**Kick-off: grinding robot arm with pedestal and gripper**

Makers of brass locks and fittings still grind lock bodies by hand at belt machines. The work is dusty and heavy on the wrists, and staff are hard to find. Builders of grinding cells want a six-axis robot arm that takes a blank from a tray, turns it against the belt and puts it back. We plan 1,500 a year, each with its floor pedestal and a pneumatic gripper.

**Work and motion**
- Payload 60 kg, gripper included, centred up to 150 mm ahead of the tool flange and 100 mm off its axis.
- Reach 2.05 m from the upright axis to the wrist centre.
- Each axis alone: 175°/s for the three large ones, then 250, 250 and 360°/s at the wrist.
- Stations stand all round the arm, so it must turn ±180° on its base. The work must turn a full revolution each way.
- The belt pushes on the work with up to 200 N.
- Lock bodies are held in a through-bore of 18.8 ± 0.1 mm. Within 180 mm of the work nothing may be wider than 45 mm, or it fouls the belt machine.

**Interfaces**
- Tool flange to ISO 9409-1-100-6-M8.
- The arm's feet stand 750 mm above the floor, as in existing cells. The pedestal fits a circle of 1 m.
- The cell's cabinet supplies six 400 V servo drives and 24 V. Air comes at 6 bar.

**Conditions**
- Brass dust and splashed coolant: electrical compartments to IP67.
- If air or power fails, the arm keeps its pose and the work stays held.
- If control fails at full speed and load, the three large axes must still be stopped mechanically.
- The flexing cables must be replaceable on site without taking the arm apart.
- The arm without pedestal and gripper weighs at most 500 kg, for the cell builders' hoists.

**Design reasoning**

## Reach and load

**1. Link lengths.** Axis 2 lies 175 mm ahead of axis 1 and 495 mm above the feet. The lower arm is 900 mm. The forearm line lies 175 mm above axis 3, with the wrist centre 960 mm along it. Reach is 175 + 900 + √(960² + 175²) = 2,051 mm. The flange stands 135 mm beyond the wrist centre, so the payload's centre is up to √(285² + 100²) = 302 mm from it.

**2. Torque per axis.** Link weights are estimates.

| Axis | Needed, standing | Rated | Peak |
|---|---|---|---|
| 1 | none from weight | 1,630 Nm | 4,000 |
| 2 | 60 × 9.81 × 2.18 + 1,790 for the arm = 3,070 | 3,590 | 8,000 |
| 3 | 60 × 9.81 × 1.28 + 375 = 1,130 | 1,600 | 4,000 |
| 4 | 60 × 9.81 × 0.302 + 5, and up to 7 from the drive shafts of axes 5 and 6 = 190 | 205 | 500 |
| 5 | 60 × 9.81 × (0.285 + 0.1) + 5 = 232, since axis 6's gears react on it | 270 | 500 |
| 6 | 59 + 10 of seal drag with the air off = 69 | 130 | 210 |

Axis 2 carries the arm without a balancer. A spring balancer would relieve the motor, but it adds pivots in the dust and is not needed.

**3. Main drives.** Bought cycloidal reducers contain the main bearings. Ratios are 120 (a 96:28 gear pair and 35:1), 141 and 129. The motors give 16, 30 and 16 Nm; 30 × 141 × 0.85 = 3,600 Nm. At 175°/s they run at 3,500, 4,110 and 3,760 rpm, against 4,200. Sixteen M12 screws pass axis 2's torque to the arm by friction: 16 × 70 kN × 0.15 × 0.088 m = 14.8 kNm, against 8.

**4. One-sided lower arm.** A fork round the upper arm would be stiffer, but leaves no free side for motors 2 and 3 and the cables. One hollow arm on the right does. Its mid-section, about 214 × 123 mm with 11 mm walls, bevelled corners and a cable slot, sees 8,000 Nm / 290,000 mm³ = 28 MPa.

**5. Iron below, aluminium above.** Base, frame and lower arm are ductile iron, for stiffness and threads. From the arm housing outward the castings are A356, because their weight loads axes 2 and 3.

## A slim wrist

**6. Wrist motors behind the forearm.** Motors at the wrist would need no long shafts, but they widen it and take cables across axis 4. All three (4.5 Nm) therefore sit in the arm housing. Axis 4 turns the forearm through two spur stages, 54:1. Two concentric shafts drive axes 5 and 6 through spur and bevel gears, 71:1 and 42:1.

**7. Gear quality.** The spur gears we make are 16MnCr5, hobbed and then hardened. Each mesh is cut with 0.12 to 0.15 mm of play to take the quench. Bevel gears are bought lapped. A crossed roller bearing carries the tilting head, two taper roller bearings the flange.

## Holding the work when air fails

**8. Spring grips, air releases.** A cylinder that grips by air drops the work when air fails. Here a spring draws a cone into a slit mandrel: 229 N/mm × 13.2 mm = 3 kN. Releasing takes 3,430 N / 11,310 mm² = 3.0 bar plus friction, of the 6 available. The mandrel spreads from 18.5 to 19.1 mm, which covers the bore.

**9. Slim quill.** It is 37 mm thick, then 27, for the 216 mm behind the work. With 200 N at the mandrel's tip, its neck, 15.7 mm outside and 11.8 inside, sees 200 N × 65 mm / 259 mm³ = 50 MPa.

**10. Air across axis 6.** A hose fixed to the turning body, 158 mm across, would wind π × 166 = 521 mm onto it per revolution. So the barrel turns inside a sealed air sleeve. A stay pivoting on axis 5 keeps the sleeve from turning.

## Stops at full travel

**11. Axis 1.** A fixed 16 mm block and the 40 mm stop pin would cost asin(28/220) = 7° at each end. A flap that swings 38.5° gives the full turn: at 180° the pin still has 48 × sin 38.5° − 28 = 1.9 mm. At peak torque the flap presses with 4,000 / 0.22 / cos 38.5° = 23 kN, 94 mm from the pin's 36 mm spigot: 480 MPa, below the 650 at which quenched and tempered 42CrMo4 yields. In a crash the pin bends and is replaced.

**12. Axes 2 and 3.** Polyurethane blocks on the lower arm's horns meet lugs face to face. Axis 2 brings ½ × 540 kg m² × 3.05² = 2.5 kJ. Blocks are replaced after a crash.

## Cables, air and dust

**13. One harness.** It rises through axis 1, where 450 mm hang free: 180° / 0.45 m = 400° per metre. It then loops past axes 2 and 3 in rubber-lined clamps. It unplugs at the motors, and its two potted glands come out with it.

**14. Closed rooms.** A bulkhead parts the base's board box from the open ring below axis 1. Gaskets close this box and the motor room. A coiled hose takes air across axes 4 and 5.

## Pedestal

**15. Welded drum.** A rolled 770 mm shell stands on an 880 mm floor ring with eight anchors. Axis 2's peak torque pulls 4 × 8,000 / (8 × 0.826) = 4.8 kN on the worst; the arm's sideways thrust at axis 2, 1.245 m above the floor, adds to this and must be worked out. A crash of axis 2 pulls far harder: 280 kN on a block 171 mm from the axis make 48 kNm, so 4 × 48,000 / (8 × 0.826) = 29 kN. The twelve M12 screws under reducer 1, on a 195 mm circle, would see 4 × 48,000 / (12 × 0.195) = 82 kN each, above their 70 kN of preload. So axis 2 needs softer blocks with a longer stroke, and anchors, floor, the main bearings of reducers 1 and 2 and every screwed joint from the lower arm down must be worked out for the force that remains. Top plate and pads bring the feet to 750 mm.

## Making, at 1,500 a year

- Base, frame, lower arm, arm housing, forearm, wrist housing: sand cast round cores, then machined. Reducer pilots and those of motors 2 and 3 are bored H7 in one set-up per casting, with these motors within a 0.04 mm zone.
- Base cover, motor cover, gear case, housing nose: gravity die cast, so they have draft and open shapes. The nose needs one sand core.
- Tilt body: turned from cast iron bar.
- Tool flange and forearm spindle: turned, and ground on their bearing seats. Long drive shafts: bright stock, ground at both ends. Gripper: mostly turned.
- Plates, brackets, pedestal: laser cut; bent, rolled or welded as needed.
- Grommets and clamp inserts: compression moulded NBR.
- Bought: motors with brake and resolver, reducers, bearings, bevel gears, seals, valve, connectors.

## Assembly and service

1. Fit reducers 1 and 2 and their motors to the frame. On an open stand, fit the stop flap to the base and set the frame on it.
2. Add the lower arm.
3. Build gear case, nose and forearm on the bench, screw them to the arm housing, add reducer 3 and its motor, and hoist the upper arm on.
4. Build the wrist separately and screw it to the forearm.
5. With axis 1 at zero, lead in the harness and fit glands, clamps and boards. Close the covers.
6. Fill with oil and set the zeros at the gauge holes.
7. Set the arm on the pedestal's two guide pins. Fit the gripper, its stay last.

## Check against the brief

- **60 kg:** met in standing torque at every axis. Axis 4 has the least in hand, about 7%, when the drive shafts inside the forearm react on it too; this assumes a gear efficiency of 85%, which must be measured.
- **Reach:** met, 2,051 mm.
- **Speeds, each axis alone:** met in motor speed, at the wrist with 2,260, 2,980 and 2,540 rpm of 3,600. Motor 2's winding gives 375 of 400 V at full speed, so its torque there must be checked on the maker's curve. With axes 5 and 6 both at full speed in the adding sense, motor 6 would need 4,300 rpm and has 3,600, so the controller must slow them.
- **Turning:** met, ±180° at the base and ±400° at the flange.
- **200 N belt force:** met in torque with this gripper of about 10 kg and a light lock body: 200 × 0.57 + 33 = 147 Nm at axis 4. Missed as a lasting load together with the full 60 kg at its furthest place: axes 4 and 5 then exceed their rated torque, though not their peak. They would need 190 + 114 = 304 and 232 + 114 = 346 Nm, so larger motors and stronger, heavier gearing. That weight would overload axis 2, which already needs 3,070 + 200 × 2.45 = 3,560 of its 3,590 Nm, so it needs a larger drive too. Question to the buyer: must the arm ever grind with the full 60 kg? Slip on the mandrel and its slit fingers are to be tested.
- **Bore and slimness:** met, 37 mm over 216 mm.
- **Tool flange, feet, floor circle:** met; six M8 on 100 mm with a 63 mm pilot, 750 mm and 880 mm.
- **Supply:** met, 400 V motors, 24 V brakes and valve; release needs about half the air pressure.
- **IP67:** to be tested. Motors 1 to 3 and the valve stand outside the closed rooms and have no protection class specified; IP67 must be added to their orders. Some cover threads run through and rely on threadlocker, which must be renewed after service.
- **Air or power failure:** the spring holds the work; brake holding to be tested. Motor 2's brake must hold 3,070 / 141 = 22 Nm; the brake torques are still to be specified.
- **Mechanical stops:** missed at axis 2, whose blocks are too hard for the joints below them. Present on axes 1 and 3, but not shown to suffice. Axis 3's blocks can put 120 kN × 0.141 m = 17 kNm on the lower arm, whose screws at axis 2 pass 14.8, so it needs softer blocks or a stronger joint. For axis 1, the energy that pin, flap and flap screw must take is to be worked out. Crash to be tested on all three.
- **Harness exchange:** to be tested. With the arm on its pedestal, the harness must be led in through the bulkhead's hand hole, 144 × 74 mm.
- **Mass:** about 435 kg estimated, to be weighed.

Other weak spots: the coiled hose stretches and winds as axes 4 and 5 turn, so its life needs a test. The frame's neck and the lower arm's horns are hard to feed in casting, so the first ones should be X-rayed.

The model below has neither change yet. Softer blocks for axis 2, the anchors, bearings and joints for its crash, and the open crash points of axes 1 and 3 hold up its release; larger drives for axes 2, 4 and 5 wait for the buyer's answer.

design.py (build123d, millimetres) builds the pieces and their assembly, and ends with product, the parts list, where each made piece names the folder of its shop programs. Its other words: bodies: what moves as one, the first standing still; joins: how the copies of a body hold; joints: a tree, each at 0 in the pose drawn; stops: copies that meet at the end of a range; loops: pins that close a linkage; couples: gears, screws, belts and cables; followers: pushed along until they touch; springs: their two ends; cables: drawn only; order: each copy with the way it comes from, and how far; show: about six seconds of the product at work; stands: false if it is held, hung or bolted down; mounted: what a wall, door or bench holds; pushed: stays until it is moved on; limbs: a latch, tab or flap that bends as part of its piece; yearly: how many are made in a year; spec: the ratings, loads, sizes and flows of such a product; drives: what moves each axis; tools: tool points with their payload; harnesses: wires and cables with their ends, holds and runs, cut to length; tolerances: datums, sizes and fits that matter, by piece. Part 1 of 6:

FILE: design.py
"""Six-axis grinding robot, 60 kg at 2.05 m, on its pedestal, with a pneumatic mandrel gripper."""

import math
from collections import namedtuple
from functools import cache

from build123d import *


# ---------------------------------------------------------------- Ways of giving sizes
# Each link is drawn with its arm upright or level: x forward, y to the robot's left, z up.
# A side is a way of looking at a piece: places on it are (u, v), levels are counted along n, tools come from "way".
X, Y, Z = Vector(1, 0, 0), Vector(0, 1, 0), Vector(0, 0, 1)
Side = namedtuple("Side", "way u v n")
UP, DOWN = Side(Z, X, Y, Z), Side(-Z, X, Y, Z)
LEFT, RIGHT = Side(Y, X, Z, Y), Side(-Y, X, Z, Y)
FRONT, BACK = Side(X, Y, Z, X), Side(-X, Y, Z, X)
SLANT = Side((Y - X).normalized(), (X + Y).normalized(), Z, (Y - X).normalized())
CENTRE = [(0, 0)]

# A machined feature from level "start" to level "end". Round: drill, ream, tap, sink, face, seat, bore, and pilot, which is bored H7 on the five-axis machine
# ("core" is open already). A slot, a fitted slot or a sawn slit runs between two places; a flat or a pocket clears the rectangle between two corners.
Cut = namedtuple("Cut", "name kind side start end d at core pitch", defaults=(CENTRE, 0, 0))
COARSE = {3: 0.5, 4: 0.7, 5: 0.8, 6: 1, 8: 1.25, 10: 1.5, 12: 1.75, 16: 2, 20: 2.5}
DRILL_POINT = 0.3
TAP_RUN_OUT = 3  # pitches
LEAD_IN = 0.5
SHRUNK, TIGHT, SNUG, SLIP = 0.06, 0.03, 0.01, 0.04  # on a shaft: shrink fit on a tube, press fit, bearing seat, sliding pilot
OVER = 0.1  # more play at the spigots of the wrist cover, the gland sleeve and the gripper's two ends
IN_LINE = 0.04  # the zone that holds a motor's pilot about the axis of its reducer's
STOCK = 3  # on the machined faces of castings
UNDER = 0.02  # in a hub that goes hot onto a shaft of bearing size
WARM = 0.02  # a hardened gear, tempered at 180 C, goes onto a shaft of 25 at 140 C, when its bore has grown by 0.035
NIP = 0.2  # a clamped bearing ring stands so far out of its seat


def polar(radius, angle, about=(0, 0)):
    return about[0] + radius * math.cos(math.radians(angle)), about[1] + radius * math.sin(math.radians(angle))


def circle(d, count, first=0, about=(0, 0), step=None):
    return [polar(d / 2, first + k * (step or 360 / count), about) for k in range(count)]


def corners(u, v, about=(0, 0)):
    return [(about[0] + a * u, about[1] + b * v) for a, b in ((1, 1), (-1, 1), (-1, -1), (1, -1))]


def oblong(u0, u1, v0, v1, radius=0):
    return [(u0, v0, radius), (u1, v0, radius), (u1, v1, radius), (u0, v1, radius)]


def both_sides(half):
    """An outline that is symmetric about v = 0, from its upper half."""
    return [*half, *((p[0], -p[1], *p[2:]) for p in reversed(half) if p[1])]


def inset(outline, by):
    """An anticlockwise outline, moved inward."""
    out = []
    for a, b, c in zip([outline[-1], *outline], outline, [*outline[1:], outline[0]]):
        first, second = (Vector(p[1] - q[1], q[0] - p[0]).normalized() for p, q in ((a, b), (b, c)))
        shift = (first + second) * (by / (1 + first.dot(second)))
        out.append((b[0] + shift.X, b[1] + shift.Y, max(b[2] - by, 4) if b[2:] and b[2] else 0))
    return out


def stepped(outside, inside=(), start=0):
    """Half section (r, z) of a turned piece from steps (d, to z) or cones (d, to d, to z); its edges get a lead-in."""
    sides = []
    for steps in (outside, inside or [(0, outside[-1][-1])]):
        z, line = start, []
        for step in steps:
            line += [p for p in ((step[0] / 2, z), (step[-2] / 2, step[-1])) if p not in line]
            z = step[-1]
        sides.append(line)
    ring = sides[0] + sides[1][::-1]
    grooves = [(side[0] / 2, z) for a, b, c in zip(outside, outside[1:], outside[2:]) if a[-2] > b[0] < c[0] and len(b) == 2 for side, z in ((a, a[-1]), (c, b[-1]))]
    out = []
    for a, b, c in zip([ring[-1], *ring], ring, [*ring[1:], ring[0]]):
        lengths = math.dist(a, b), math.dist(b, c)
        turn = ((b[0] - a[0]) * (c[1] - b[1]) - (b[1] - a[1]) * (c[0] - b[0])) / math.prod(lengths)
        out.append((*b, -LEAD_IN if turn > 0.99 and b[0] and b not in grooves and min(lengths) > 2.2 * LEAD_IN else 0))
    return out


def seat(side, level, at=(0, 0)):
    """The place on a side, with z pointing out of it."""
    return Location(Plane(side.u * at[0] + side.v * at[1] + side.n * level, side.u, side.way))


# ---------------------------------------------------------------- Axes
PEDESTAL_HEIGHT = 750
SHOULDER = (175, 495)
LOWER_LENGTH, ELBOW_RISE, FORE_LENGTH, FLANGE_REACH = 900, 175, 960, 135
POSE = (89, -42, 31, 180, -96, 0)
RANGES = ((-180, 180), (-90, 150), (-180, 75), (-400, 400), (-125, 120), (-400, 400))
SPEEDS = (175, 175, 175, 250, 250, 360)
ELBOW, FORE_LINE = (0, LOWER_LENGTH), (0, ELBOW_RISE)

BASE = Pos(0, 0, PEDESTAL_HEIGHT) * Rot(0, 0, 180)
FRAME = BASE * Rot(0, 0, POSE[0])
LOWER = FRAME * Pos(SHOULDER[0], 0, SHOULDER[1]) * Rot(0, POSE[1], 0)
UPPER = LOWER * Pos(0, 0, LOWER_LENGTH) * Rot(0, POSE[2], 0)
FORE = UPPER * Pos(0, 0, ELBOW_RISE) * Rot(POSE[3], 0, 0)
WRIST = FORE * Pos(FORE_LENGTH, 0, 0)
TILT = WRIST * Rot(0, POSE[4], 0)
TOOL = TILT * seat(FRONT, FLANGE_REACH) * Rot(0, 0, POSE[5])

# ---------------------------------------------------------------- Bought units
Motor = namedtuple("Motor", "square length flange pilot bolts hole shaft reach socket depth tight play")
MAIN_MOTOR = Motor(130, 235, 14, 110, 145, 9, 35, 40, 22, 34, TIGHT, 0.02)  # its pilot is h7, as are the spigots of the reducers
SHOULDER_MOTOR = MAIN_MOTOR._replace(length=295)
WRIST_MOTOR = Motor(90, 165, 9, 70, 100, 6.6, 22, 16, 12, 24, SNUG, SLIP)
TERMINAL_BOX, END_BELL = (50, 30, 200), 44  # half width, height, length; length
POWER_SOCKET_BACK, SIGNAL_SOCKET_BACK, SOCKET_LENGTH = 35, 80, 14
Bearing = namedtuple("Bearing", "bought d outside width grams")
BEARINGS = {
    "Centre bearing": Bearing("ball bearing 61816, 80 x 100 x 10", 80, 100, 10, 150),
    "Nose bearing": Bearing("angular contact ball bearing 71920, 100 x 140 x 20", 100, 140, 20, 800),
    "Spindle bearing": Bearing("angular contact ball bearing 71918, 90 x 125 x 18", 90, 125, 18, 560),
    "Pinion bearing": Bearing("cylindrical roller bearing NUP203, 17 x 40 x 12", 17, 40, 12, 73),
    "Bevel bearing": Bearing("taper roller bearing 32005, 25 x 47 x 15", 25, 47, 15, 115),
    "Pilot bearing": Bearing("BEARING 6003", 17, 35, 10, 40),
    "Steady bearing": Bearing("BEARING 6001", 12, 28, 8, 22),
    "Tip bearing": Bearing("BEARING 6000", 10, 26, 8, 19),
    "Shaft bearing": Bearing("BEARING 6005", 25, 47, 12, 80),
    "Stub bearing": Bearing("double-row ball bearing 3202, 15 x 35 x 15.9", 15, 35, 15.9, 70),
    "Hub bearing": Bearing("double-row ball bearing 3810, 50 x 65 x 12", 50, 65, 12, 90),
    "Cross bearing": Bearing("double-row ball bearing 3204, 20 x 47 x 20.6", 20, 47, 20.6, 160),
    "Tilt bearing": Bearing("crossed roller bearing RB8016, 80 x 120 x 16", 80, 120, 16, 700),
    "Flange bearing": Bearing("taper roller bearing 32006, 30 x 55 x 17", 30, 55, 17, 170),
    "Union bearing": Bearing("sealed thin-section ball bearing JA055CP0, 139.7 x 152.4 x 6.35", 139.7, 152.4, 6.35, 110),
}
SEALS = {"Tube seal": (70, 85, 8), "Nose seal": (145, 165, 10), "Tilt seal large": (130, 150, 7), "Tilt seal small": (120, 140, 7), "Flange seal": (38, 58, 7),
         "Coupling seal": (35, 47, 7), "Inner shaft seal": (17, 28, 7), "Outer shaft seal": (25, 42, 7)}
O_RINGS = {"Main motor O-ring": (115, 2.5), "Wrist motor O-ring": (75, 2.5), "Reducer 1 O-ring": (276, 2.5), "Reducer 2 O-ring": (226, 2.5), "Reducer 3 O-ring": (185, 2.5),
           "Carrier 1 O-ring": (115, 2.5), "Wrist cover O-ring": (166, 2.5), "Wrist lid O-ring": (120, 2.5), "Piston O-ring": (116, 2.5), "Gland O-ring": (54, 2.5)}
GROOVE_WIDTH, GROOVE_DEPTH = 3.2, 2
Key = namedtuple("Key", "d width height length depth")  # DIN 6885 A: its shaft, its sizes, its depth in the shaft
KEYS = {"Motor key": Key(22, 6, 6, 28, 3.5), "Pinion key": Key(12, 4, 4, 18, 2.5), "Counter key": Key(20, 6, 6, 28, 3.5), "Coupling key": Key(17, 5, 5, 20, 3),
        "Small key": Key(17, 5, 5, 16, 3), "Wrist key": Key(20, 6, 6, 32, 3.5), "Tube key": Key(25, 4, 4, 18, 1.8)}
SCREW_HEADS = {3: (5.5, 2.5), 4: (7, 3), 5: (8.5, 4), 6: (10, 5), 8: (13, 6), 10: (16, 8), 12: (18, 10), 16: (24, 14)}  # ISO 4762: head, key
PLUG_THREAD, PLUG_PITCH, PLUG_LENGTH = 12, 1.5, 8
END_CAP = stepped([(28, 6)])  # draws a shaft's gear and bearings up
END_CAP_CUTS = [Cut("screw hole", "drill", UP, 6, -1, 9), Cut("countersink", "sink", UP, 6, 0, 17.9)]
MITRE_SEAT, MITRE_FLATS = 25, 21  # the mitre gears sit on two flats
GAUGE_HOLE = (5, 6)  # diameter, depth
DOWEL, DOWEL_PLAY, DOWEL_TRAVEL = 8, 0.03, 1  # ISO 2338, m6; its room across a slot, and each way along it


def key_seat(name, middle):
    d, width, _, length, depth = KEYS[name]
    return Cut("key seat", "slot", FRONT, d / 2 + 0.5, d / 2 - depth, width, [(0, middle - (length - width) / 2), (0, middle + (length - width) / 2)])


def gauge_hole(side, level, at):
    """Each axis has one on either link. At its zero the two lie in one plane: the turn count is set by eye, the resolver's offset with a gauge that enters both."""
    d, depth = GAUGE_HOLE
    return Cut("gauge hole", "ream", side, level, level - depth * side.way.dot(side.n), d, [at])


def dowel_slot(side, start, end, at, toward, d=DOWEL):
    """A short slot over a dowel. It points to the other dowel, or to the pilot, and takes up the error in their distance."""
    (u0, v0), (u1, v1) = at, toward
    ends = [polar(travel, math.degrees(math.atan2(v1 - v0, u1 - u0)), at) for travel in (-DOWEL_TRAVEL, DOWEL_TRAVEL)]
    return Cut("dowel slot", "fitted slot", side, start, end, d + DOWEL_PLAY, ends)


def dowel_seats(side, start, end, dowels, d=DOWEL):
    """What goes over two dowels: a slot at the first, and a reamed hole at the second."""
    return [Cut("dowel hole", "ream", side, start, end, d, dowels[1:]), dowel_slot(side, start, end, *dowels, d)]


def mitre_flats(start, end, across=MITRE_FLATS):
    return [Cut("driving flat", "pocket", side, sign * (MITRE_SEAT + 1) / 2, sign * across / 2, 12.7, [(-16, start), (16, end)]) for side, sign in ((FRONT, 1), (BACK, -1))]


def oil_port(side, start, level, end, at):
    return [Cut("oil plug seat", "face", side, start, level, 22, at), Cut("oil plug thread", "tap", side, level, end, PLUG_THREAD, at, pitch=PLUG_PITCH)]


def motor_bolts(motor, about=(0, 0)):
    return circle(motor.bolts, 4, 45, about)


# ---------------------------------------------------------------- Gears
Teeth = namedtuple("Teeth", "module count start end shift", defaults=(0,))
# The spur gears are hardened after hobbing, so they are cut with 0.12 (module 1) to 0.15 of play in each mesh. That is 0.16 to 0.2 on the centres, of which the
# quench takes 0.12 to 0.15 at most. Motors 1 and 6 are shifted on their seats to the least play; the other pinions run in bearings on bored centres.
TOOTH_PLAY = {1: 0.06, 2: 0.07, 2.5: 0.075}  # off each tooth, by module; the shop has no gear grinder
LAPPED_PLAY, MESH_SETTING = 0.02, 0.5  # off each tooth of a bevel gear; room in the seat of a motor that is shifted
PINION_1, CENTRE_GEAR = Teeth(2.5, 28, 82, 102), Teeth(2.5, 96, 238, 256)
PINION_4, COUNTER_WHEEL = Teeth(1, 14, 93, 107, 0.3), Teeth(1, 116, 10, 22, -0.3)
COUNTER_PINION, TUBE_WHEEL = Teeth(2, 13, 43, 69, 0.3), Teeth(2, 85, 0, 22, -0.3)
PINION_5, WHEEL_5 = Teeth(1, 13, 54, 68, 0.3), Teeth(1, 137, 0, 12, -0.3)
PINION_6, WHEEL_6 = Teeth(1, 14, 29, 43, 0.3), Teeth(1, 130, 0, 12, -0.3)  # the smaller wheel, so that pinion 5 passes it
SHAFT_GEAR, WRIST_GEAR = Teeth(2, 28, 0, 13), Teeth(2, 34, 5, 18)
Bevel = namedtuple("Bevel", "module count mate width shift")
# At the rated torque and a load factor of 1.5, flank and root bear: tilt pair 1260 and 325 MPa, turn pair 1280 and 330, mitres 1280 and 360.
TILT_PINION, TILT_CROWN = Bevel(2.5, 12, 67, 26, 0.3), Bevel(2.5, 67, 12, 26, -0.3)
TURN_PINION, TURN_CROWN = Bevel(2.5, 12, 45, 19, 0.3), Bevel(2.5, 45, 12, 19, -0.3)
MITRE = Bevel(4, 18, 18, 17, 0)
REDUCER_RATIOS = (35, 141, 129)


def tip(teeth):
    return teeth.module * (teeth.count + 2 + 2 * teeth.shift)


def centres(first, second):
    return first.module * (first.count + second.count) / 2


# ---------------------------------------------------------------- Pedestal (levels from the robot's feet)
PLATE, PAD, SHELL = 19.05, 12.7, 7.94
PEDESTAL_D, TOP_PLATE_D = 770, 766
HEAD_RING, FLOOR_RING = (620, 784), (680, 880)
HEAD_LEVEL = -PAD - 2 * PLATE
SHELL_HEIGHT = PEDESTAL_HEIGHT + HEAD_LEVEL - PLATE
ANCHORS, ANCHOR_HOLE = circle(826, 8, 22.5), 22
FEET = (0, 120, 240)
FOOT_BOLT_RADII = (254, 296)
FOOT_BOLTS = [polar(r, a) for a in FEET for r in FOOT_BOLT_RADII]
FOOT_HOLE, FOOT_WASHER = 18, (17, 30, 3)
GUIDE_PIN, GUIDE_AT, GUIDE_DEPTH = (16, 40), (277, 7), 14  # two pins locate the robot on its plate; radius and angle in a foot
GUIDES = [polar(GUIDE_AT[0], a + GUIDE_AT[1]) for a in FEET[1:]]
PLATE_BOLTS = [polar(348, a + b) for a in FEET for b in (66, 104)]
PAD_OUTLINE = both_sides([(347, 62, 8), (222, 62, 8)])
TOP_PLATE_CUTS = [Cut("foot threads", "tap", UP, PLATE, -4, 16, FOOT_BOLTS), Cut("screw holes", "drill", UP, PLATE, -1, 13.5, PLATE_BOLTS), Cut("countersinks", "sink", UP, PLATE, 0, 26.9, PLATE_BOLTS),
                  Cut("guide pin holes", "ream", UP, PLATE, -1, GUIDE_PIN[0], GUIDES)]
HEAD_RING_CUTS = [Cut("plate threads", "tap", UP, PLATE, -4, 12, PLATE_BOLTS)]

# ---------------------------------------------------------------- Base
BASE_FLOOR, BASE_DECK, BASE_SEAT, BASE_REAR, BOX_TOP, FOOT_TOP = 10, 135, 140, -285, 150, 40
BASE_RING = [(0, BASE_FLOOR), (252, BASE_FLOOR), (250, 104, 10), (232, BASE_DECK, 8), (150, BASE_DECK, 8), (138, 149), (0, 149)]
BASE_ROOM = [(0, -25), (148, -25), (148, 28), (174, 28, 4), (180, 18, 4), (243, 18, 8), (241, 101, 8), (226, 124, 8), (135, 124, 8), (122, 113), (32, 113), (32, 175), (0, 175)]
FOOT_ROWS = [(-STOCK, 319, 62, 78), (BASE_FLOOR, 321, 64, 82), (FOOT_TOP + 2, 319, 63, 81)]  # level, tip, half width at tip and root
GUSSET_ROWS = [(FOOT_TOP, 306, 63, 80), (BASE_DECK - 2, 232, 66, 72)]
FOOT_POCKET = [(FOOT_TOP + 2, oblong(226, 340, -45, 45, 12)), (BASE_DECK + 12, oblong(212, 340, -53, 53, 12))]
STOP_PADS = [side * (21 + 24 * k) for side in (1, -1) for k in range(4)]
STOP_PAD_ROWS = [(BASE_DECK - 4, oblong(140, 226, -12, 12, 4)), (BASE_DECK + 7, oblong(140, 224, -11, 11, 4))]
BOX_SECTION = [(-182, BASE_FLOOR), (182, BASE_FLOOR), (179, BOX_TOP, 18), (-179, BOX_TOP, 18)]
BOX_MIDDLE = (0, 81)
BOX_BOLTS = corners(163, 51, BOX_MIDDLE)
STOP_LUG_ROWS = [(BOX_TOP - 4, (-283, -249, 22, 165)), (184, (-282, -250, 23, 150)), (218, (-280, -254, 42, 128))]
# Even when the flap lies on a lug its nose is inside the stop pin's circle, so the pin meets its flank and throws it over.
FLAP_PIVOT, FLAP_LEVEL, FLAP_SWING = (-268, 0), 156, 38.5
FLAP_OUTLINE, FLAP_BORE = both_sides([(98, 3, 2.5), (64, 8, 30), (16, 8, 6), (9, 13, 6), (-13, 13, 12)]), 12
FLAP_CUTS = [Cut("pivot hole", "ream", UP, PLATE, -1, FLAP_BORE)]
BOTTOM_PLATE_D, BOTTOM_LEVEL, BOTTOM_PLATE, SHEET = 344, 12, 6.35, 3.04
BOTTOM_BOLTS = circle(322, 8, 22.5)
CARRIER_1_BOLTS, CARRIER_1_HEADS = circle(195, 12, 15), 116
TUBE_D = 70
# A cast bulkhead parts the ring, which is open to the cable tube and drains, from the sealed box with the boards. Its hand hole leads to the tube and the oil drain,
# and is shut by the gland plate, which belongs to the harness
BOX_FLOOR, BULKHEAD, BULKHEAD_WALL, BULKHEAD_BOSS = 18, -175, 9, 20
HAND_HOLE, GLAND_OUTLINE, GLAND_BOLTS = oblong(-72, 72, 41, 115, 14), oblong(-92, 92, 33, 123, 10), corners(82, 30, (0, 78))
GLAND_LEVEL, GLAND_PLATE, GLAND_AT, GLAND_D = -195, 12.7, (0, 74), 56
GLAND_BORES = {"power": ((-10, 0), 22.5), "signal": ((14, 0), 12.5)}
HOSE_GLAND_AT, HOSE_GLAND_THREAD, BASE_EARTHS = (50, 60), 16, [(-124, 108), (-124, 52)]
GLAND_PLATE_CUTS = [Cut("screw holes", "drill", UP, GLAND_PLATE, -1, 6.6, GLAND_BOLTS), Cut("hose gland thread", "tap", UP, GLAND_PLATE, -3, HOSE_GLAND_THREAD, [HOSE_GLAND_AT], pitch=1.5)]
DRAIN, FLOOR_DRAINS, PLATE_DRAINS = 10, circle(420, 2, 60, step=240), circle(260, 4, 45)
BATTERY, BATTERY_AT, BATTERY_SPAN = (54, 30, 16), (124, 78), 68  # on the bulkhead, in line with the cover's window
BATTERY_BOLTS = circle(BATTERY_SPAN, 2, 90, BATTERY_AT)
# Gearbox 1 drains through its carrier and a hose to a plug in the ring's wall
SUMP_AT, SUMP_BORE = (0, -48), 8
BASE_PLUG, DRAIN_BOSS = (RIGHT, -253, -249, -221, (0, 40)), -226
BASE_CUTS = [
    *(Cut("sole of a foot", "face", DOWN, -STOCK, 0, 210, [polar(255, a)]) for a in FEET),
    *(Cut("notch for a crowbar", "face", DOWN, 0, 10, 26, [polar(324, a + side)]) for a in FEET for side in (-4, 4)),
    Cut("bottom plate seat", "face", DOWN, BASE_FLOOR, BOTTOM_LEVEL, BOTTOM_PLATE_D + 4, core=290),
    Cut("screw seats under the deck", "face", DOWN, 113, CARRIER_1_HEADS, 24, CARRIER_1_BOLTS),
    Cut("foot holes", "drill", DOWN, 0, FOOT_TOP + 4, FOOT_HOLE, FOOT_BOLTS),
    Cut("bottom plate threads", "tap", DOWN, BOTTOM_LEVEL, 31, 6, BOTTOM_BOLTS),
    *dowel_seats(DOWN, 0, GUIDE_DEPTH + 1, GUIDES, GUIDE_PIN[0]),
    Cut("floor drains", "drill", DOWN, BASE_FLOOR, BOX_FLOOR + 1, DRAIN, FLOOR_DRAINS),
    Cut("sump port seat", "face", DOWN, 113, CARRIER_1_HEADS, 24, [SUMP_AT]),
    Cut("reducer boss", "face", UP, 149, 146, 290, core=60),
    Cut("reducer seat", "pilot", UP, 146, BASE_SEAT, 240, core=60),
    Cut("cable tube seat", "bore", UP, BASE_SEAT, 120, TUBE_D, core=62),
    Cut("foot screw seats", "face", UP, FOOT_TOP + 3, FOOT_TOP, 32, FOOT_BOLTS),
    Cut("flap seat", "face", UP, FLAP_LEVEL + STOCK, FLAP_LEVEL, 36, [FLAP_PIVOT]),
    Cut("seat for a level gauge", "face", UP, BASE_DECK, BASE_DECK - 4, 32, [polar(218, 101)]),
    Cut("reducer screw holes", "drill", UP, BASE_SEAT, 112, 13.5, CARRIER_1_BOLTS),
    Cut("flap thread", "tap", UP, FLAP_LEVEL, 138, 10, [FLAP_PIVOT]),
    Cut("sump port", "tap", UP, BASE_SEAT, 112, PLUG_THREAD, [SUMP_AT], pitch=PLUG_PITCH),
    Cut("threads for extra stops", "tap", UP, BASE_DECK + 7, 132, 8, [polar(205, a) for a in STOP_PADS]),
    Cut("cover face", "flat", BACK, BASE_REAR - 6, BASE_REAR, 0, [(-186, 6), (186, 154)]),
    Cut("cover threads", "tap", BACK, BASE_REAR, BASE_REAR + 17, 8, BOX_BOLTS),
    Cut("gland plate seat", "pocket", BACK, GLAND_LEVEL - STOCK, GLAND_LEVEL, 19.05, [corner[:2] for corner in inset(GLAND_OUTLINE, -1)[::2]]),
    *oil_port(*BASE_PLUG[:4], [BASE_PLUG[4]]),
]
BASE_HOLES = [
    Cut("battery threads", "tap", BACK, BULKHEAD, BULKHEAD + 9, 4, BATTERY_BOLTS),
    Cut("earth thread", "tap", BACK, BULKHEAD, BULKHEAD + 12, 5, BASE_EARTHS),
    Cut("gland plate threads", "tap", BACK, GLAND_LEVEL, GLAND_LEVEL + 13, 6, GLAND_BOLTS),
    gauge_hole(FRONT, 216, (0, 122)),
]
GASKET, SQUEEZED = 1.5, 1.25  # as cut, and screwed down
CONTACT_WASHER = (8.4, 15, 0.8)  # toothed: earths the cover through its screws
BOX_OUTLINE, BOX_WINDOW = oblong(-180, 180, 12, BOX_TOP, 18), oblong(-148, 148, 30, 126, 16)
COVER_DEPTH = 95
COVER_ROOM = [(a * u, BOX_MIDDLE[1] + b * v, 4) for a, b in corners(1, 1) for u, v in [(173, 40), (152, 40), (152, 62)][:: a * b]]
PANEL_WINDOW, PANEL_OUTLINE = oblong(-136, 136, 37, 125, 6), oblong(-153, 153, 21, 141, 6)
PANEL_BOLTS = corners(145, 34, BOX_MIDDLE) + corners(55, 52, BOX_MIDDLE)
COVER_FRONT = BASE_REAR - SQUEEZED
PANEL_LEVEL = COVER_FRONT - COVER_DEPTH - SQUEEZED
BASE_COVER_CUTS = [
    Cut("joint face", "flat", FRONT, STOCK + 1, 0, 0, [(-186, 6), (186, 156)]),
    Cut("plate face", "flat", BACK, -COVER_DEPTH - STOCK, -COVER_DEPTH, 0, [(-184, 8), (184, 154)]),
    Cut("screw holes", "drill", BACK, -COVER_DEPTH, 0.5, 9, BOX_BOLTS),
    Cut("plate threads", "tap", BACK, -COVER_DEPTH, -COVER_DEPTH + 12, 5, PANEL_BOLTS),
]
# Connector plate: sockets, and the two boards on standoffs behind it
POWER_INLET, SIGNAL_INLET, AIR_INLET = (-111, 81), (119, 103), (119, 58)
POWER_INSERT, INLET_BOLTS = (17, 30), corners(16, 37, POWER_INLET)
EARTH_POST, EARTH_POST_AT = (7.1, 25), (POWER_INLET[0], 118)
BRAKE_BOARD, BRAKE_BOARD_AT = (68, 80), (-50, 81)
MEASURING_BOARD, MEASURING_BOARD_AT = (112, 80), (44, 81)
BOARD, BOARD_HOLE, BOARD_MARGIN, STANDOFF = 1.6, 3.2, 4.5, (4.2, 12)
BUTTONS = [(u, v) for v in (-6, -22) for u in (-20, 0, 20)]
BRAKE_AMPS = (0.7, 0.8, 0.7, 0.4, 0.4, 0.4)
HOST_PINS = ["+24V", "GND", "TX+", "TX-", "RX+", "RX-"]
BOARD_LEVEL = PANEL_LEVEL - SHEET + STANDOFF[1]
# Tie post: an angle whose upright leans toward axis 1. The harness is tied at its top, and on its way down at a wing, clear of the lower arm's horn
TIE_WIDTH, TIE_FOOT, POST_HEIGHT, POST_LEAN, POST_SHEET, POST_BEND = 84, 23, 250, 4, 4.76, 5
STRAP, BEND = 2.28, 2.5
TIE_WING = (84, 124, 84)  # lower and upper edge, reach
TIE_WINDOWS = [oblong(across - 7, across + 7, level - 10, level + 10, 3) for level, row in ((POST_HEIGHT - 20, (-26, 0, 26)), (TIE_WING[1] - 20, (9, 35, 65))) for across in row]
POST_OUTLINE = [(-TIE_WIDTH / 2, -30), (TIE_WIDTH / 2, -30), (TIE_WIDTH / 2, TIE_WING[0], 4), (TIE_WING[2], TIE_WING[0], 4), (TIE_WING[2], TIE_WING[1], 4), (TIE_WIDTH / 2, TIE_WING[1], 4),
                (TIE_WIDTH / 2, POST_HEIGHT, 4), (-TIE_WIDTH / 2, POST_HEIGHT, 4)]
TIE_BOLTS = [(16, -30), (16, 30)]


def resolver_pins(axis):
    return ["EXC_A" if axis < 4 else "EXC_B", "GND", f"SIN{axis}_P", f"SIN{axis}_N", f"COS{axis}_P", f"COS{axis}_N", "SCREEN"]


def board_holes(size, about=(0, 0)):
    return corners(size[0] / 2 - BOARD_MARGIN, size[1] / 2 - BOARD_MARGIN, about)


STANDOFFS = board_holes(BRAKE_BOARD, BRAKE_BOARD_AT) + board_holes(MEASURING_BOARD, MEASURING_BOARD_AT)
PANEL_CUTS = [Cut("socket holes", "drill", UP, SHEET, -1, 4.5, INLET_BOLTS), Cut("standoff holes", "drill", UP, SHEET, -1, STANDOFF[0], STANDOFFS),
              Cut("earth post hole", "drill", UP, SHEET, -1, EARTH_POST[0], [EARTH_POST_AT])]
BOTTOM_PLATE_CUTS = [Cut("screw holes", "drill", DOWN, 0, BOTTOM_PLATE + 1, 6.6, BOTTOM_BOLTS), Cut("countersinks", "sink", DOWN, 0, BOTTOM_PLATE, 13.4, BOTTOM_BOLTS)]

# ---------------------------------------------------------------- Axis 1 and frame
TABLE_LEVEL, MOTOR_1_LEVEL, DECK_LEVEL = 192, 345, 330
CASE_1_BOLTS = circle(298, 16, 11.25)
CARRIER_1 = stepped([(240 - SLIP, 175), (228, 205), (240 - SLIP, 236)], [(76, 214), (100.1, 236)], BASE_SEAT)
CASE_1 = stepped([(272, 170), (320, TABLE_LEVEL), (272 - SLIP, 203), (260, 236.5)], [(240.05, 175.05), (228.05, 204.95), (240.05, 236.5)], 149)
CENTRE_GEAR_BLANK = stepped([(100, CENTRE_GEAR.start), (tip(CENTRE_GEAR), CENTRE_GEAR.end), (86, 262), (80, 272)], [(73, 272)], 214.1)
CABLE_TUBE = stepped([(TUBE_D + 0.08, 190)], [(63, 190)])
MOTOR_1_AT = (-centres(PINION_1, CENTRE_GEAR), 0)
PINION_1_BLANK = stepped([(MAIN_MOTOR.socket + SNUG, MAIN_MOTOR.depth), (32, PINION_1.start), (tip(PINION_1), PINION_1.end)])
PINION_1_CUTS = [key_seat("Motor key", MAIN_MOTOR.depth / 2)]
DECK_HOLE, DECK_BORE, DECK_GROMMET_LEVEL = 74, 63, 312  # the cables fill a fifth of the bore, and twist freely in it
GROMMET_LENGTH, POTTING = 12, 6
TURNTABLE = [(0, 185), (169, 189), (168, 297, 12), (148, 322, 12), (0, 326)]
TURNTABLE_ROOM = [(0, 150), (133, 150), (133, 224, 4), (159, 238, 6), (159, 293, 8), (143, 312, 8), (62, 314, 6), (58, 259), (DECK_HOLE / 2, 259), (DECK_HOLE / 2, 360), (0, 360)]
MOTOR_1_BOSS = [(0, 218), (52, 221, 12), (72, 290, 30), (85, 322, 10), (85, MOTOR_1_LEVEL + 2), (0, MOTOR_1_LEVEL + 5)]
PINION_ROOM = [(0, 231), (43, 231, 4), (60, 290, 20), (52, 318), (52, 380), (0, 380)]
DRUM_RIGHT, CASE_2_LEVEL, MOTOR_2_LEVEL = -85, -78, 50
DRUM = [(0, DRUM_RIGHT), (162, DRUM_RIGHT, 12), (170, 0), (167, MOTOR_2_LEVEL - 3, 26), (96, MOTOR_2_LEVEL - 3), (90, MOTOR_2_LEVEL + STOCK), (0, MOTOR_2_LEVEL + STOCK)]
DRUM_ROOM = [(0, -120), (107, -120), (107, -46), (138, -46, 5), (146, -72, 4), (155, -72, 4), (161, 0), (158, 37, 18), (92, 37, 5), (86, 26), (52, 26), (52, 90), (0, 90)]
NECK_ROWS = [(252, 70, 172, -52, 80), (305, 56, 256, -76, 114), (365, 50, 272, -80, 108), (415, 42, 296, -80, 44)]  # level, rear, front, right, left
NECK_SLOT, NECK_WINDOW = oblong(52, 76, 306, 358, 10), oblong(130, 225, 334, 366, 12)
TOP_PAD_ROWS = [(-72, oblong(152, 188, 640, 676, 4)), (0, oblong(150, 190, 640, 678, 4)), (40, oblong(152, 188, 630, 676, 4))]
SHOULDER_LUGS, SHOULDER_LUG_RADII, SHOULDER_LUG_LEVEL = [(-75, -99), (209, 233)], (146, 200), -151  # front and rear: from and to angle
STOP_PIN_AT, STOP_PIN_LEVEL = (220, 0), 262
# The pin's spigot takes the bending: it bears the drive's peak torque, and bends in a crash, after which it is replaced.
STOP_SPIGOT, STOP_SOCKET, STOP_THREAD, STOP_PIN_SUNK = 36, 32, 16, 52
STOP_PIN = stepped([(20, STOP_THREAD), (16, STOP_THREAD + 5), (STOP_SPIGOT - SLIP, STOP_PIN_SUNK), (40, STOP_PIN_SUNK + 102)])
STOP_PIN_CUTS = [Cut("tommy hole", "drill", FRONT, 20, -21, 8, [(0, STOP_PIN_SUNK + 70)])]
FRAME_CLAMP_AT, FRAME_CLAMP_LEVEL, CLAMP_SPAN = (-10, 252), -176, 40
FRAME_TIE = Pos(-41, 0, DECK_LEVEL) * Rot(0, 0, 180)
CASE_2_BOLTS = [polar(124, 22 + 72 * group + 12 * k) for group in range(5) for k in range(-2, 3)]
PLUG_POCKET, BREATHER_AT, TOP_PAD_LEVEL = (72, 242), (170, -56), 674
FRAME_PLUGS = [(RIGHT, -143, -142, -124, PLUG_POCKET), (UP, 327, 321, 308, (-40, 105)), (UP, 680, TOP_PAD_LEVEL, 650, (170, -25)), (LEFT, 49, 45, 33, (85, 585)),
               (LEFT, 49, 45, 28, (SHOULDER[0], 350))]  # the last drains gearbox 2, through the neck's window
GAUGE_2_AT = (75, 127)  # from axis 2
FRAME_CUTS = [
    Cut("reducer 1 face", "face", DOWN, 186, TABLE_LEVEL, 344, core=260),
    Cut("reducer 1 seat", "pilot", DOWN, TABLE_LEVEL, 205, 272, core=262),
    Cut("centre boss", "face", DOWN, 259, 262, 124, core=70),
    Cut("centre bearing seat", "pilot", DOWN, 262, 272, BEARINGS["Centre bearing"].outside, core=70),
    Cut("relief for the inner ring", "face", DOWN, 272, 273.5, 94, core=70),
    Cut("stop pin seat", "face", DOWN, STOP_PIN_LEVEL - 5, STOP_PIN_LEVEL, 58, [STOP_PIN_AT]),
    Cut("reducer 1 threads", "tap", DOWN, TABLE_LEVEL, TABLE_LEVEL + 21, 10, CASE_1_BOLTS),
    Cut("stop pin socket", "bore", DOWN, STOP_PIN_LEVEL, STOP_PIN_LEVEL + STOP_SOCKET, STOP_SPIGOT, [STOP_PIN_AT]),
    Cut("stop pin thread", "tap", DOWN, STOP_PIN_LEVEL + STOP_SOCKET, STOP_PIN_LEVEL + STOP_PIN_SUNK + 4, 20, [STOP_PIN_AT]),
    Cut("reducer 2 face", "face", RIGHT, DRUM_RIGHT, CASE_2_LEVEL, 282, [SHOULDER], 208),
    Cut("reducer 2 seat", "pilot", RIGHT, CASE_2_LEVEL, -62, 220, [SHOULDER], 210),
    Cut("clamp pad", "flat", RIGHT, FRAME_CLAMP_LEVEL - STOCK, FRAME_CLAMP_LEVEL, 0, [(-28, 196), (8, 308)]),
    Cut("plug pocket", "pocket", RIGHT, -161, -143, 12.7, corners(17, 12, PLUG_POCKET)[2::-2]),
    Cut("notch in the rim", "pocket", RIGHT, -170, -162, 19.05, [(10, 172), (34, 216)]),
    Cut("reducer 2 threads", "tap", RIGHT, CASE_2_LEVEL, CASE_2_LEVEL + 20.5, 10, [(SHOULDER[0] + u, SHOULDER[1] + v) for u, v in CASE_2_BOLTS]),
    Cut("clamp threads", "tap", RIGHT, FRAME_CLAMP_LEVEL, FRAME_CLAMP_LEVEL + 8.5, 6, [(FRAME_CLAMP_AT[0], FRAME_CLAMP_AT[1] + v) for v in (-CLAMP_SPAN, CLAMP_SPAN)]),
    Cut("motor 2 face", "face", LEFT, MOTOR_2_LEVEL + 14, MOTOR_2_LEVEL, 190, [SHOULDER], 100),
    Cut("motor 2 seat", "pilot", LEFT, MOTOR_2_LEVEL, MOTOR_2_LEVEL - 8, MAIN_MOTOR.pilot, [SHOULDER], 100),
    Cut("motor 2 threads", "tap", LEFT, MOTOR_2_LEVEL, MOTOR_2_LEVEL - 14, 8, motor_bolts(MAIN_MOTOR, SHOULDER)),
    Cut("motor 1 face", "face", UP, MOTOR_1_LEVEL + 5, MOTOR_1_LEVEL, 174, [MOTOR_1_AT], 100),
    Cut("motor 1 seat", "seat", UP, MOTOR_1_LEVEL, MOTOR_1_LEVEL - 8, MAIN_MOTOR.pilot + MESH_SETTING, [MOTOR_1_AT], 100),
    Cut("motor 1 threads", "tap", UP, MOTOR_1_LEVEL, MOTOR_1_LEVEL - 14, 8, motor_bolts(MAIN_MOTOR, MOTOR_1_AT)),
    Cut("tube seal seat", "bore", DOWN, 273.5, 284, SEALS["Tube seal"][1], core=70),
    Cut("tie bracket threads", "tap", UP, DECK_LEVEL, DECK_LEVEL - 10, 5, [(FRAME_TIE.position.X - u, v) for u, v in TIE_BOLTS]),
    Cut("tie bracket pad", "slot", UP, DECK_LEVEL + 4, DECK_LEVEL, 30, [(-53, -48), (-53, 48)]),
    *(cut for side, start, level, end, at in FRAME_PLUGS for cut in oil_port(side, start, level, end, [at])),
    *oil_port(UP, 680, TOP_PAD_LEVEL, 646, [BREATHER_AT]),
]
FRAME_HOLES = [gauge_hole(FRONT, 169, (0, 205)), gauge_hole(RIGHT, DRUM_RIGHT, (SHOULDER[0] + GAUGE_2_AT[0], SHOULDER[1] + GAUGE_2_AT[1]))]

# ---------------------------------------------------------------- Reducers of axes 2 and 3 (levels from the case's seat, toward the arm)
Reducer = namedtuple("Reducer", "d length spigot carrier face bolts screw sunk carrier_bolts carrier_screw motor")
ARM_SEAT_2, ARM_SEAT_3, CASE_3_LEVEL, MOTOR_3_LEVEL = -161, -207, -143, 10
CARRIER_2_BOLTS = circle(176, 13, 18, step=-18) + circle(176, 3, 72, step=18)
CARRIER_3_BOLTS = circle(140, 11, -22.5, step=22.5) + circle(140, 2, 255, step=30)
REDUCER_2 = Reducer(276, 72, 220, 204, CASE_2_LEVEL - ARM_SEAT_2, CASE_2_BOLTS, 10, 62, CARRIER_2_BOLTS, 12, MOTOR_2_LEVEL - CASE_2_LEVEL)
REDUCER_3 = Reducer(228, 54, 180, 165, CASE_3_LEVEL - ARM_SEAT_3, circle(205, 20, 9), 8, 46, CARRIER_3_BOLTS, 10, MOTOR_3_LEVEL - CASE_3_LEVEL)
CARRIER_THREAD = 24

# ---------------------------------------------------------------- Lower arm
ARM_PARTING, ARM_WALL, ARM_FLAT = -222, 11, 62
ARM_ROWS = [(40, 108, -254, -229, -162), (150, 110, -264, -232, -158), (270, 110, -276, -238, -156), (410, 107, -287, -248, -164),
            (590, 99, -301, -266, -187), (740, 93, -311, -279, -201), (858, 90, -315, -285, -206)]  # level, half width, outer face, crease, inner face
ARM_HEADS_2, ARM_HEADS_3 = -195, -237
ARM_FLANGE_2 = [(0, -153), (112, -153), (113, -197, 4), (0, -197)]
ARM_FLANGE_3 = [(0, -199), (94, -199), (95, ARM_PARTING), (94, -239, 4), (0, -239)]
ARM_HUBS = [(0, 72, -190, -253, 70), (LOWER_LENGTH, 54, -230, -306, -70)]  # level, radius, from, to, length into the arm
ARM_OVALS = [(90, 52, 27), (830, 36, 18)]
ARM_SLOT, DRAIN_AT = oblong(-29, 29, 268, 538, 26), (0, -46)
ARM_CLAMPS = [(212, -275), (722, -314)]
ARM_BOSSES = [(60, 262, -284), (-60, 262, -284), (56, 525, -304), (-56, 525, -304), (18, 672, -314), (-18, 616, -311)]
ARM_EARTH_AT, ARM_EARTH_LEVEL, TIE_MOUNT = ARM_BOSSES[0][:2], ARM_BOSSES[0][2] + 1.5, 8  # the first boss takes the earth lead, the last a cable tie
# The end stops of axes 2 and 3 are wedge-shaped horns on cross ribs of the arm, with a polyurethane block on each flank, which meets a lug face to face 1 degree past the range.
# At full speed, reach and load axis 2 brings 2.5 kJ and axis 3 0.7 kJ. The blocks give 22 and 14, at up to 280 and 120 kN: 260 MPa in the iron, 160 in the housing's lugs.
# After such a crash the block is replaced, and the reducer checked.
Stop = namedtuple("Stop", "about angle spread radius reach root level block")  # the horn's middle line, the blocks' faces to each side; the blocks' radius, level and sizes
STOPS = {"Buffer": Stop((0, 0), 97, 21, 171, (143, 206), -157, -119, (58, 60, 32)), "Elbow buffer": Stop(ELBOW, -90, 17, 141, (119, 185), -201, -165, (48, 44, 22))}
HORN_DRAFT, HORN_FILLET, HORN_RIB, BUFFER_SEAT = 1.5, 6, 24, 4


def horn_outline(stop, level):
    """The section of a horn; it narrows by its draft toward the tip."""
    spread = math.radians(stop.spread)
    half = [(along, along * math.tan(spread) - stop.block[2] / math.cos(spread)) for along in stop.reach]
    outline = [(*polar(across, stop.angle + 90, polar(along, stop.angle, stop.about)), 5) for along, across in reversed(both_sides(half))]
    return inset(outline, (level - stop.level) * math.tan(math.radians(HORN_DRAFT)))

def horn_flanks(stop):
    """Side, level and place of the two blocks."""
    for hand in (1, -1):
        angle = stop.angle + hand * stop.spread
        radial, across = (X.rotate(Axis.Y, -turn) for turn in (angle, angle + hand * 90))
        out = (across + Y * math.tan(math.radians(HORN_DRAFT))).normalized()
        side, middle = Side(out, radial, out.cross(radial), out), seat(LEFT, stop.level, stop.about).position + radial * stop.radius - across * stop.block[2]
        yield side, middle.dot(out), (middle.dot(side.u), middle.dot(side.v))


BUFFER_THREADS = [Cut("buffer thread", "tap", side, level, level - 15, 6, [at]) for stop in STOPS.values() for side, level, at in horn_flanks(stop)]
DAMPER_AT, DAMPER_LEVEL, DAMPER = (-204, 346), 113, (76, 66, 18)
LOWER_ARM_CUTS = [
    Cut("shoulder face", "face", LEFT, -153, -156, 232),
    Cut("shoulder seat", "pilot", LEFT, -156, ARM_SEAT_2, REDUCER_2.carrier),
    Cut("elbow face", "face", LEFT, -199, -202, 196, [ELBOW]),
    Cut("elbow seat", "pilot", LEFT, -202, ARM_SEAT_3, REDUCER_3.carrier, [ELBOW]),
    Cut("shoulder screw holes", "drill", LEFT, ARM_SEAT_2, -199, 13.5, CARRIER_2_BOLTS),
    Cut("elbow screw holes", "drill", LEFT, ARM_SEAT_3, -241, 11, [(u, LOWER_LENGTH + v) for u, v in CARRIER_3_BOLTS]),
    Cut("shoulder screw seats", "face", RIGHT, -198, ARM_HEADS_2, 21, CARRIER_2_BOLTS),
    Cut("elbow screw seats", "face", RIGHT, -240, ARM_HEADS_3, 19, [(u, LOWER_LENGTH + v) for u, v in CARRIER_3_BOLTS]),
    *(Cut("clamp pad", "flat", RIGHT, y - STOCK, y, 0, [(-56, z - 16), (56, z + 16)]) for z, y in ARM_CLAMPS),
    Cut("drain", "drill", RIGHT, -253, -238, 18, [DRAIN_AT]),
    *(Cut("clamp threads", "tap", RIGHT, y, y + 19, 6, [(-CLAMP_SPAN, z), (CLAMP_SPAN, z)]) for z, y in ARM_CLAMPS),
    *(Cut("equipment thread", "tap", RIGHT, y, y + 9, 8, [(x, z)]) for x, z, y in ARM_BOSSES[1:]),
    Cut("earth seat", "face", RIGHT, ARM_EARTH_LEVEL - 2, ARM_EARTH_LEVEL, 26, [ARM_EARTH_AT]),
    Cut("earth thread", "tap", RIGHT, ARM_EARTH_LEVEL, ARM_EARTH_LEVEL + 11, 5, [ARM_EARTH_AT]),
    Cut("damper pad", "flat", FRONT, DAMPER_LEVEL + 5, DAMPER_LEVEL, 0, [(-246, 302), (-162, 390)]),
    Cut("damper thread", "tap", FRONT, DAMPER_LEVEL, DAMPER_LEVEL - 20, 8, [DAMPER_AT]),
]
GAUGE_3_RISE = 16  # over axis 3
LOWER_ARM_HOLES = [gauge_hole(LEFT, -158, GAUGE_2_AT), gauge_hole(FRONT, 94, (ARM_PARTING, LOWER_LENGTH + GAUGE_3_RISE)), *BUFFER_THREADS]
CLAMP_BLOCK = (54, 24, 20)  # width, height, length along the cables
CLAMP_FOOT, SQUEEZE, SLIT, CLAMP_STUD = 49, 0.5, 1.5, 8  # the insert's stud sits in a hole of the strap
CLAMP_BORES = {"power": (-15, 18.5), "signal": (3, 10.5), "air": (18, 8)}

# ---------------------------------------------------------------- Arm housing, gear case and nose
HOUSING_PARTING, HOUSING_WALL, HOUSING_RIGHT, HOUSING_LEFT = -40, 8, -128, 178
CASE_REAR, CASE_FRONT, NOSE_HEADS, NOSE_WALL, NOSE_END = 90, 165, 200, 238, 344
HOUSING_ROWS = [(-186, 105, 235), (-160, 72, 300), (-105, 70, 330), (-20, 70, 332), (CASE_REAR + STOCK, 70, 332)]  # station, bottom, top
SLANT_LEVEL, SLANT_MIDDLE = 86, (4, 196)


def housing_section(bottom, top):
    return [(HOUSING_RIGHT, bottom + 30, 14), (HOUSING_RIGHT + 28, bottom + 2, 14), (HOUSING_PARTING, bottom), (HOUSING_LEFT - 30, bottom + 5, 14), (HOUSING_LEFT, bottom + 35, 14),
            (HOUSING_LEFT, top - 38, 14), (HOUSING_LEFT - 33, top - 5, 14), (HOUSING_PARTING, top), (HOUSING_RIGHT + 30, top - 2, 14), (HOUSING_RIGHT, top - 32, 14)]


CASE_OUTLINE = housing_section(43, 332)
CASE_BOLTS = [(-112, 100), (-112, 284), (-75, 315), (90, 312), (160, 283), (161, 100), (110, 64), (-86, 62)]
CASE_DOWELS = [(-113, 140), (163, 140)]
NOSE_BOLTS, NOSE_BOLT_HEADS = [(-113, 121), (163, 121), (116, 310)], CASE_REAR + 8  # close the gearbox on the bench
CASE_ROOM = [(*corner, 4) for corner in [
    (86, 55), (100, 78), (124, 78), (148, 92), (150, 150), (170, 162), (170, 256), (148, 270), (146, 296), (78, 300), (66, 321), (-52, 324), (-64, 303), (-96, 296), (-100, 272),
    (-120, 260), (-120, 162), (-101, 151), (-99, 82), (-74, 74), (-62, 52)]]  # round the screws and dowels
NOSE_SECTION = [(*corner, 4) for corner in [(-34, 73), (-24, 52), (24, 53), (34, 73)]] + CASE_ROOM[2:-2]
LID_OUTLINE = oblong(-134, 134, -119, 119, 50)
LID_BOLTS = corners(125, 52) + corners(55, 110)
LID_THREADS, LID_BOSS_LEVEL = [(SLANT_MIDDLE[0] + u, SLANT_MIDDLE[1] + v) for u, v in LID_BOLTS], SLANT_LEVEL - 20
LID_ROWS = [(0, oblong(-116, 116, -102, 102, 34)), (50, oblong(-84, 106, -101, 100, 26)), (80, oblong(-25, 88, -100, 84, 20))]
LID_FLANGE, LID_WALL = 7, 5
ELBOW_DRUM = [(0, CASE_3_LEVEL - STOCK), (116, CASE_3_LEVEL - STOCK), (119, -92, 14), (92, -70, 14), (88, MOTOR_3_LEVEL - 3), (0, MOTOR_3_LEVEL - 3)]
MOTOR_3_PAD, MOTOR_3_LAND = 60.5, 133  # half the square for the screws; the round land reaches 6 beyond the O-ring's groove
ELBOW_ROOM = [(0, -180), (87, -180), (87, -98, 8), (81, -72, 8), (79, -14, 8), (50, -14), (50, 45), (0, 45)]
DUCT = [(140, -28), (60, -28, 20), (5, 60, 20), (5, 110), (55, 110), (60, 40, 10), (80, 12, 10), (140, 12)]
DUCT_WEB = oblong(50, 72, 50, 72)  # the duct's front wall, in the corner between drum, floor and flange
THREAD_BOSS = (20, 54)  # in the oil room of gearbox 3, round the nearest screw of the gear case: diameter, station of its end
CHIN_LEVEL, GROMMET_AT, GROMMET_D = 112, (-36, -8), 58
GROMMET_BORES = {"power": ((0, -11), 13.5), "signal": ((0, 11), 9)}
# The harness enters the housing in a sleeve that is small enough to pass the cable tube with it. A slotted plate clamps the sleeve in its seat, and clocks it by a tongue.
SLEEVE_BORE, SLEEVE_LENGTH, SLEEVE_MOUTH, PLATE_SLOT = 48, GROMMET_LENGTH + POTTING, CHIN_LEVEL + NIP, 10  # the last is a half width
SLEEVE_TOP = SLEEVE_LENGTH + 3
GLAND_SLEEVE = stepped([(GROMMET_D - OVER, 6), (GROMMET_D - 2 * GROOVE_DEPTH, 6 + GROOVE_WIDTH), (GROMMET_D - OVER, SLEEVE_TOP)], [(SLEEVE_BORE, SLEEVE_TOP)])
GLAND_SLEEVE_CUTS = [Cut("face beside the tongue", "pocket", UP, SLEEVE_TOP, SLEEVE_LENGTH, 12.7, at) for at in ([(-36, -36), (OVER - PLATE_SLOT, 36)], [(PLATE_SLOT - OVER, -36), (36, 36)], [(-20, 16), (20, 36)])]
ELBOW_PLATE_OUTLINE = [(-36, -36, 12), (-PLATE_SLOT, -36, 2), (-PLATE_SLOT, 22, 9), (PLATE_SLOT, 22, 9), (PLATE_SLOT, -36, 2), (36, -36, 12), (36, 36, 12), (-36, 36, 12)]
ELBOW_PLATE_SPAN = 27
HOUSING_BOSSES = [(-65, 270), (-65, 192), (62, 270)]
ELBOW_LUGS = [[(*polar(120, 3), 5), (*polar(166, 3), 5), (160, 55, 5), (111, 55, 5)], [(88, 86, 5), (88, 152, 5), (*polar(166, 72), 5), (*polar(121, 72), 5)]]
ELBOW_LUG_LEVEL, ELBOW_LUG_WEB = -188, [(90, -44, 8), (164, -4, 8), (162, 39, 8), (90, 39, 8)]
HOUSING_PLUGS = [(DOWN, -121, -113, -84, (0, -105)), (BACK, -121, -113, -84, (-105, 0))]
COUNTER_ANGLE = 22
COUNTER_AT = polar(centres(COUNTER_PINION, TUBE_WHEEL), COUNTER_ANGLE, FORE_LINE)
WRIST_MOTORS_AT = [polar(centres(PINION_4, COUNTER_WHEEL), -90, COUNTER_AT), polar(centres(PINION_5, WHEEL_5), 145, FORE_LINE), polar(centres(PINION_6, WHEEL_6), 65, FORE_LINE)]
WRIST_MOTOR_BOLTS = [p for at in WRIST_MOTORS_AT for p in motor_bolts(WRIST_MOTOR, at)]
ARM_HOUSING_CUTS = [
    Cut("reducer 3 face", "face", RIGHT, CASE_3_LEVEL - STOCK, CASE_3_LEVEL, 234, core=170),
    Cut("reducer 3 seat", "pilot", RIGHT, CASE_3_LEVEL, CASE_3_LEVEL + 16, REDUCER_3.spigot, core=170),
    Cut("reducer 3 threads", "tap", RIGHT, CASE_3_LEVEL, CASE_3_LEVEL + 17, 8, REDUCER_3.bolts),
    Cut("equipment threads", "tap", RIGHT, HOUSING_RIGHT - 5, HOUSING_RIGHT + 11, 8, HOUSING_BOSSES),
    Cut("motor 3 face", "pocket", LEFT, MOTOR_3_LEVEL + STOCK, MOTOR_3_LEVEL, 19.05, corners(MOTOR_3_PAD + 0.5, MOTOR_3_PAD + 0.5)[2::-2]),
    Cut("motor 3 land", "face", LEFT, MOTOR_3_LEVEL + STOCK, MOTOR_3_LEVEL, MOTOR_3_LAND + 4, core=96),
    Cut("motor 3 seat", "pilot", LEFT, MOTOR_3_LEVEL, MOTOR_3_LEVEL - 7, MAIN_MOTOR.pilot, core=96),
    Cut("motor 3 threads", "tap", LEFT, MOTOR_3_LEVEL, MOTOR_3_LEVEL - 14, 8, motor_bolts(MAIN_MOTOR)),
    Cut("gear case face", "flat", FRONT, CASE_REAR + STOCK, CASE_REAR, 0, [(-132, 82), (182, 336)]),
    *(Cut("gear case face beside the drum", "pocket", FRONT, CHIN_LEVEL, CASE_REAR, 19.05, [corner, (195, 100)]) for corner in ((-129, 58), (-114, 42))),
    Cut("gland face", "pocket", FRONT, CHIN_LEVEL + STOCK, CHIN_LEVEL, 19.05, corners(40, 40, GROMMET_AT)[2::-2]),
    Cut("gland seat", "seat", FRONT, CHIN_LEVEL, CHIN_LEVEL - SLEEVE_LENGTH, GROMMET_D, [GROMMET_AT], 30),
    Cut("gland threads", "tap", FRONT, CHIN_LEVEL, CHIN_LEVEL - 10, 5, corners(ELBOW_PLATE_SPAN, ELBOW_PLATE_SPAN, GROMMET_AT)),
    Cut("gear case threads", "tap", FRONT, CASE_REAR, CASE_REAR - 24, 10, CASE_BOLTS),
    Cut("dowel holes", "ream", FRONT, CASE_REAR, CASE_REAR - 10, DOWEL, CASE_DOWELS),
    *(cut for side, start, level, end, at in HOUSING_PLUGS for cut in oil_port(side, start, level, end, [at])),
    Cut("cover face", "flat", SLANT, SLANT_LEVEL + STOCK, SLANT_LEVEL, 0, [(-134, 73), (142, 319)]),
    Cut("cover threads", "tap", SLANT, SLANT_LEVEL, SLANT_LEVEL - 13, 6, LID_THREADS),
]
ARM_HOUSING_HOLES = [gauge_hole(FRONT, 166, (-165, GAUGE_3_RISE))]
MOTOR_COVER_CUTS = [Cut("joint face", "flat", DOWN, -STOCK, 0, 0, [(-138, -123), (138, 123)]), Cut("screw holes", "drill", DOWN, 0, LID_FLANGE + 1, 6.6, LID_BOLTS)]
CASE_WALL, BRIDGE_LEVEL, BRIDGE = 106, 151, 14
BRIDGE_BOLTS, BRIDGE_DOWELS = [(-20, 87), (-25, 275), (135, 240)], [(-2, 88), (119, 249)]
BRIDGE_OUTLINE = [(-36, 62, 18), (116, 116, 18), (158, 256, 18), (-38, 296, 18), (-92, 222, 18)]
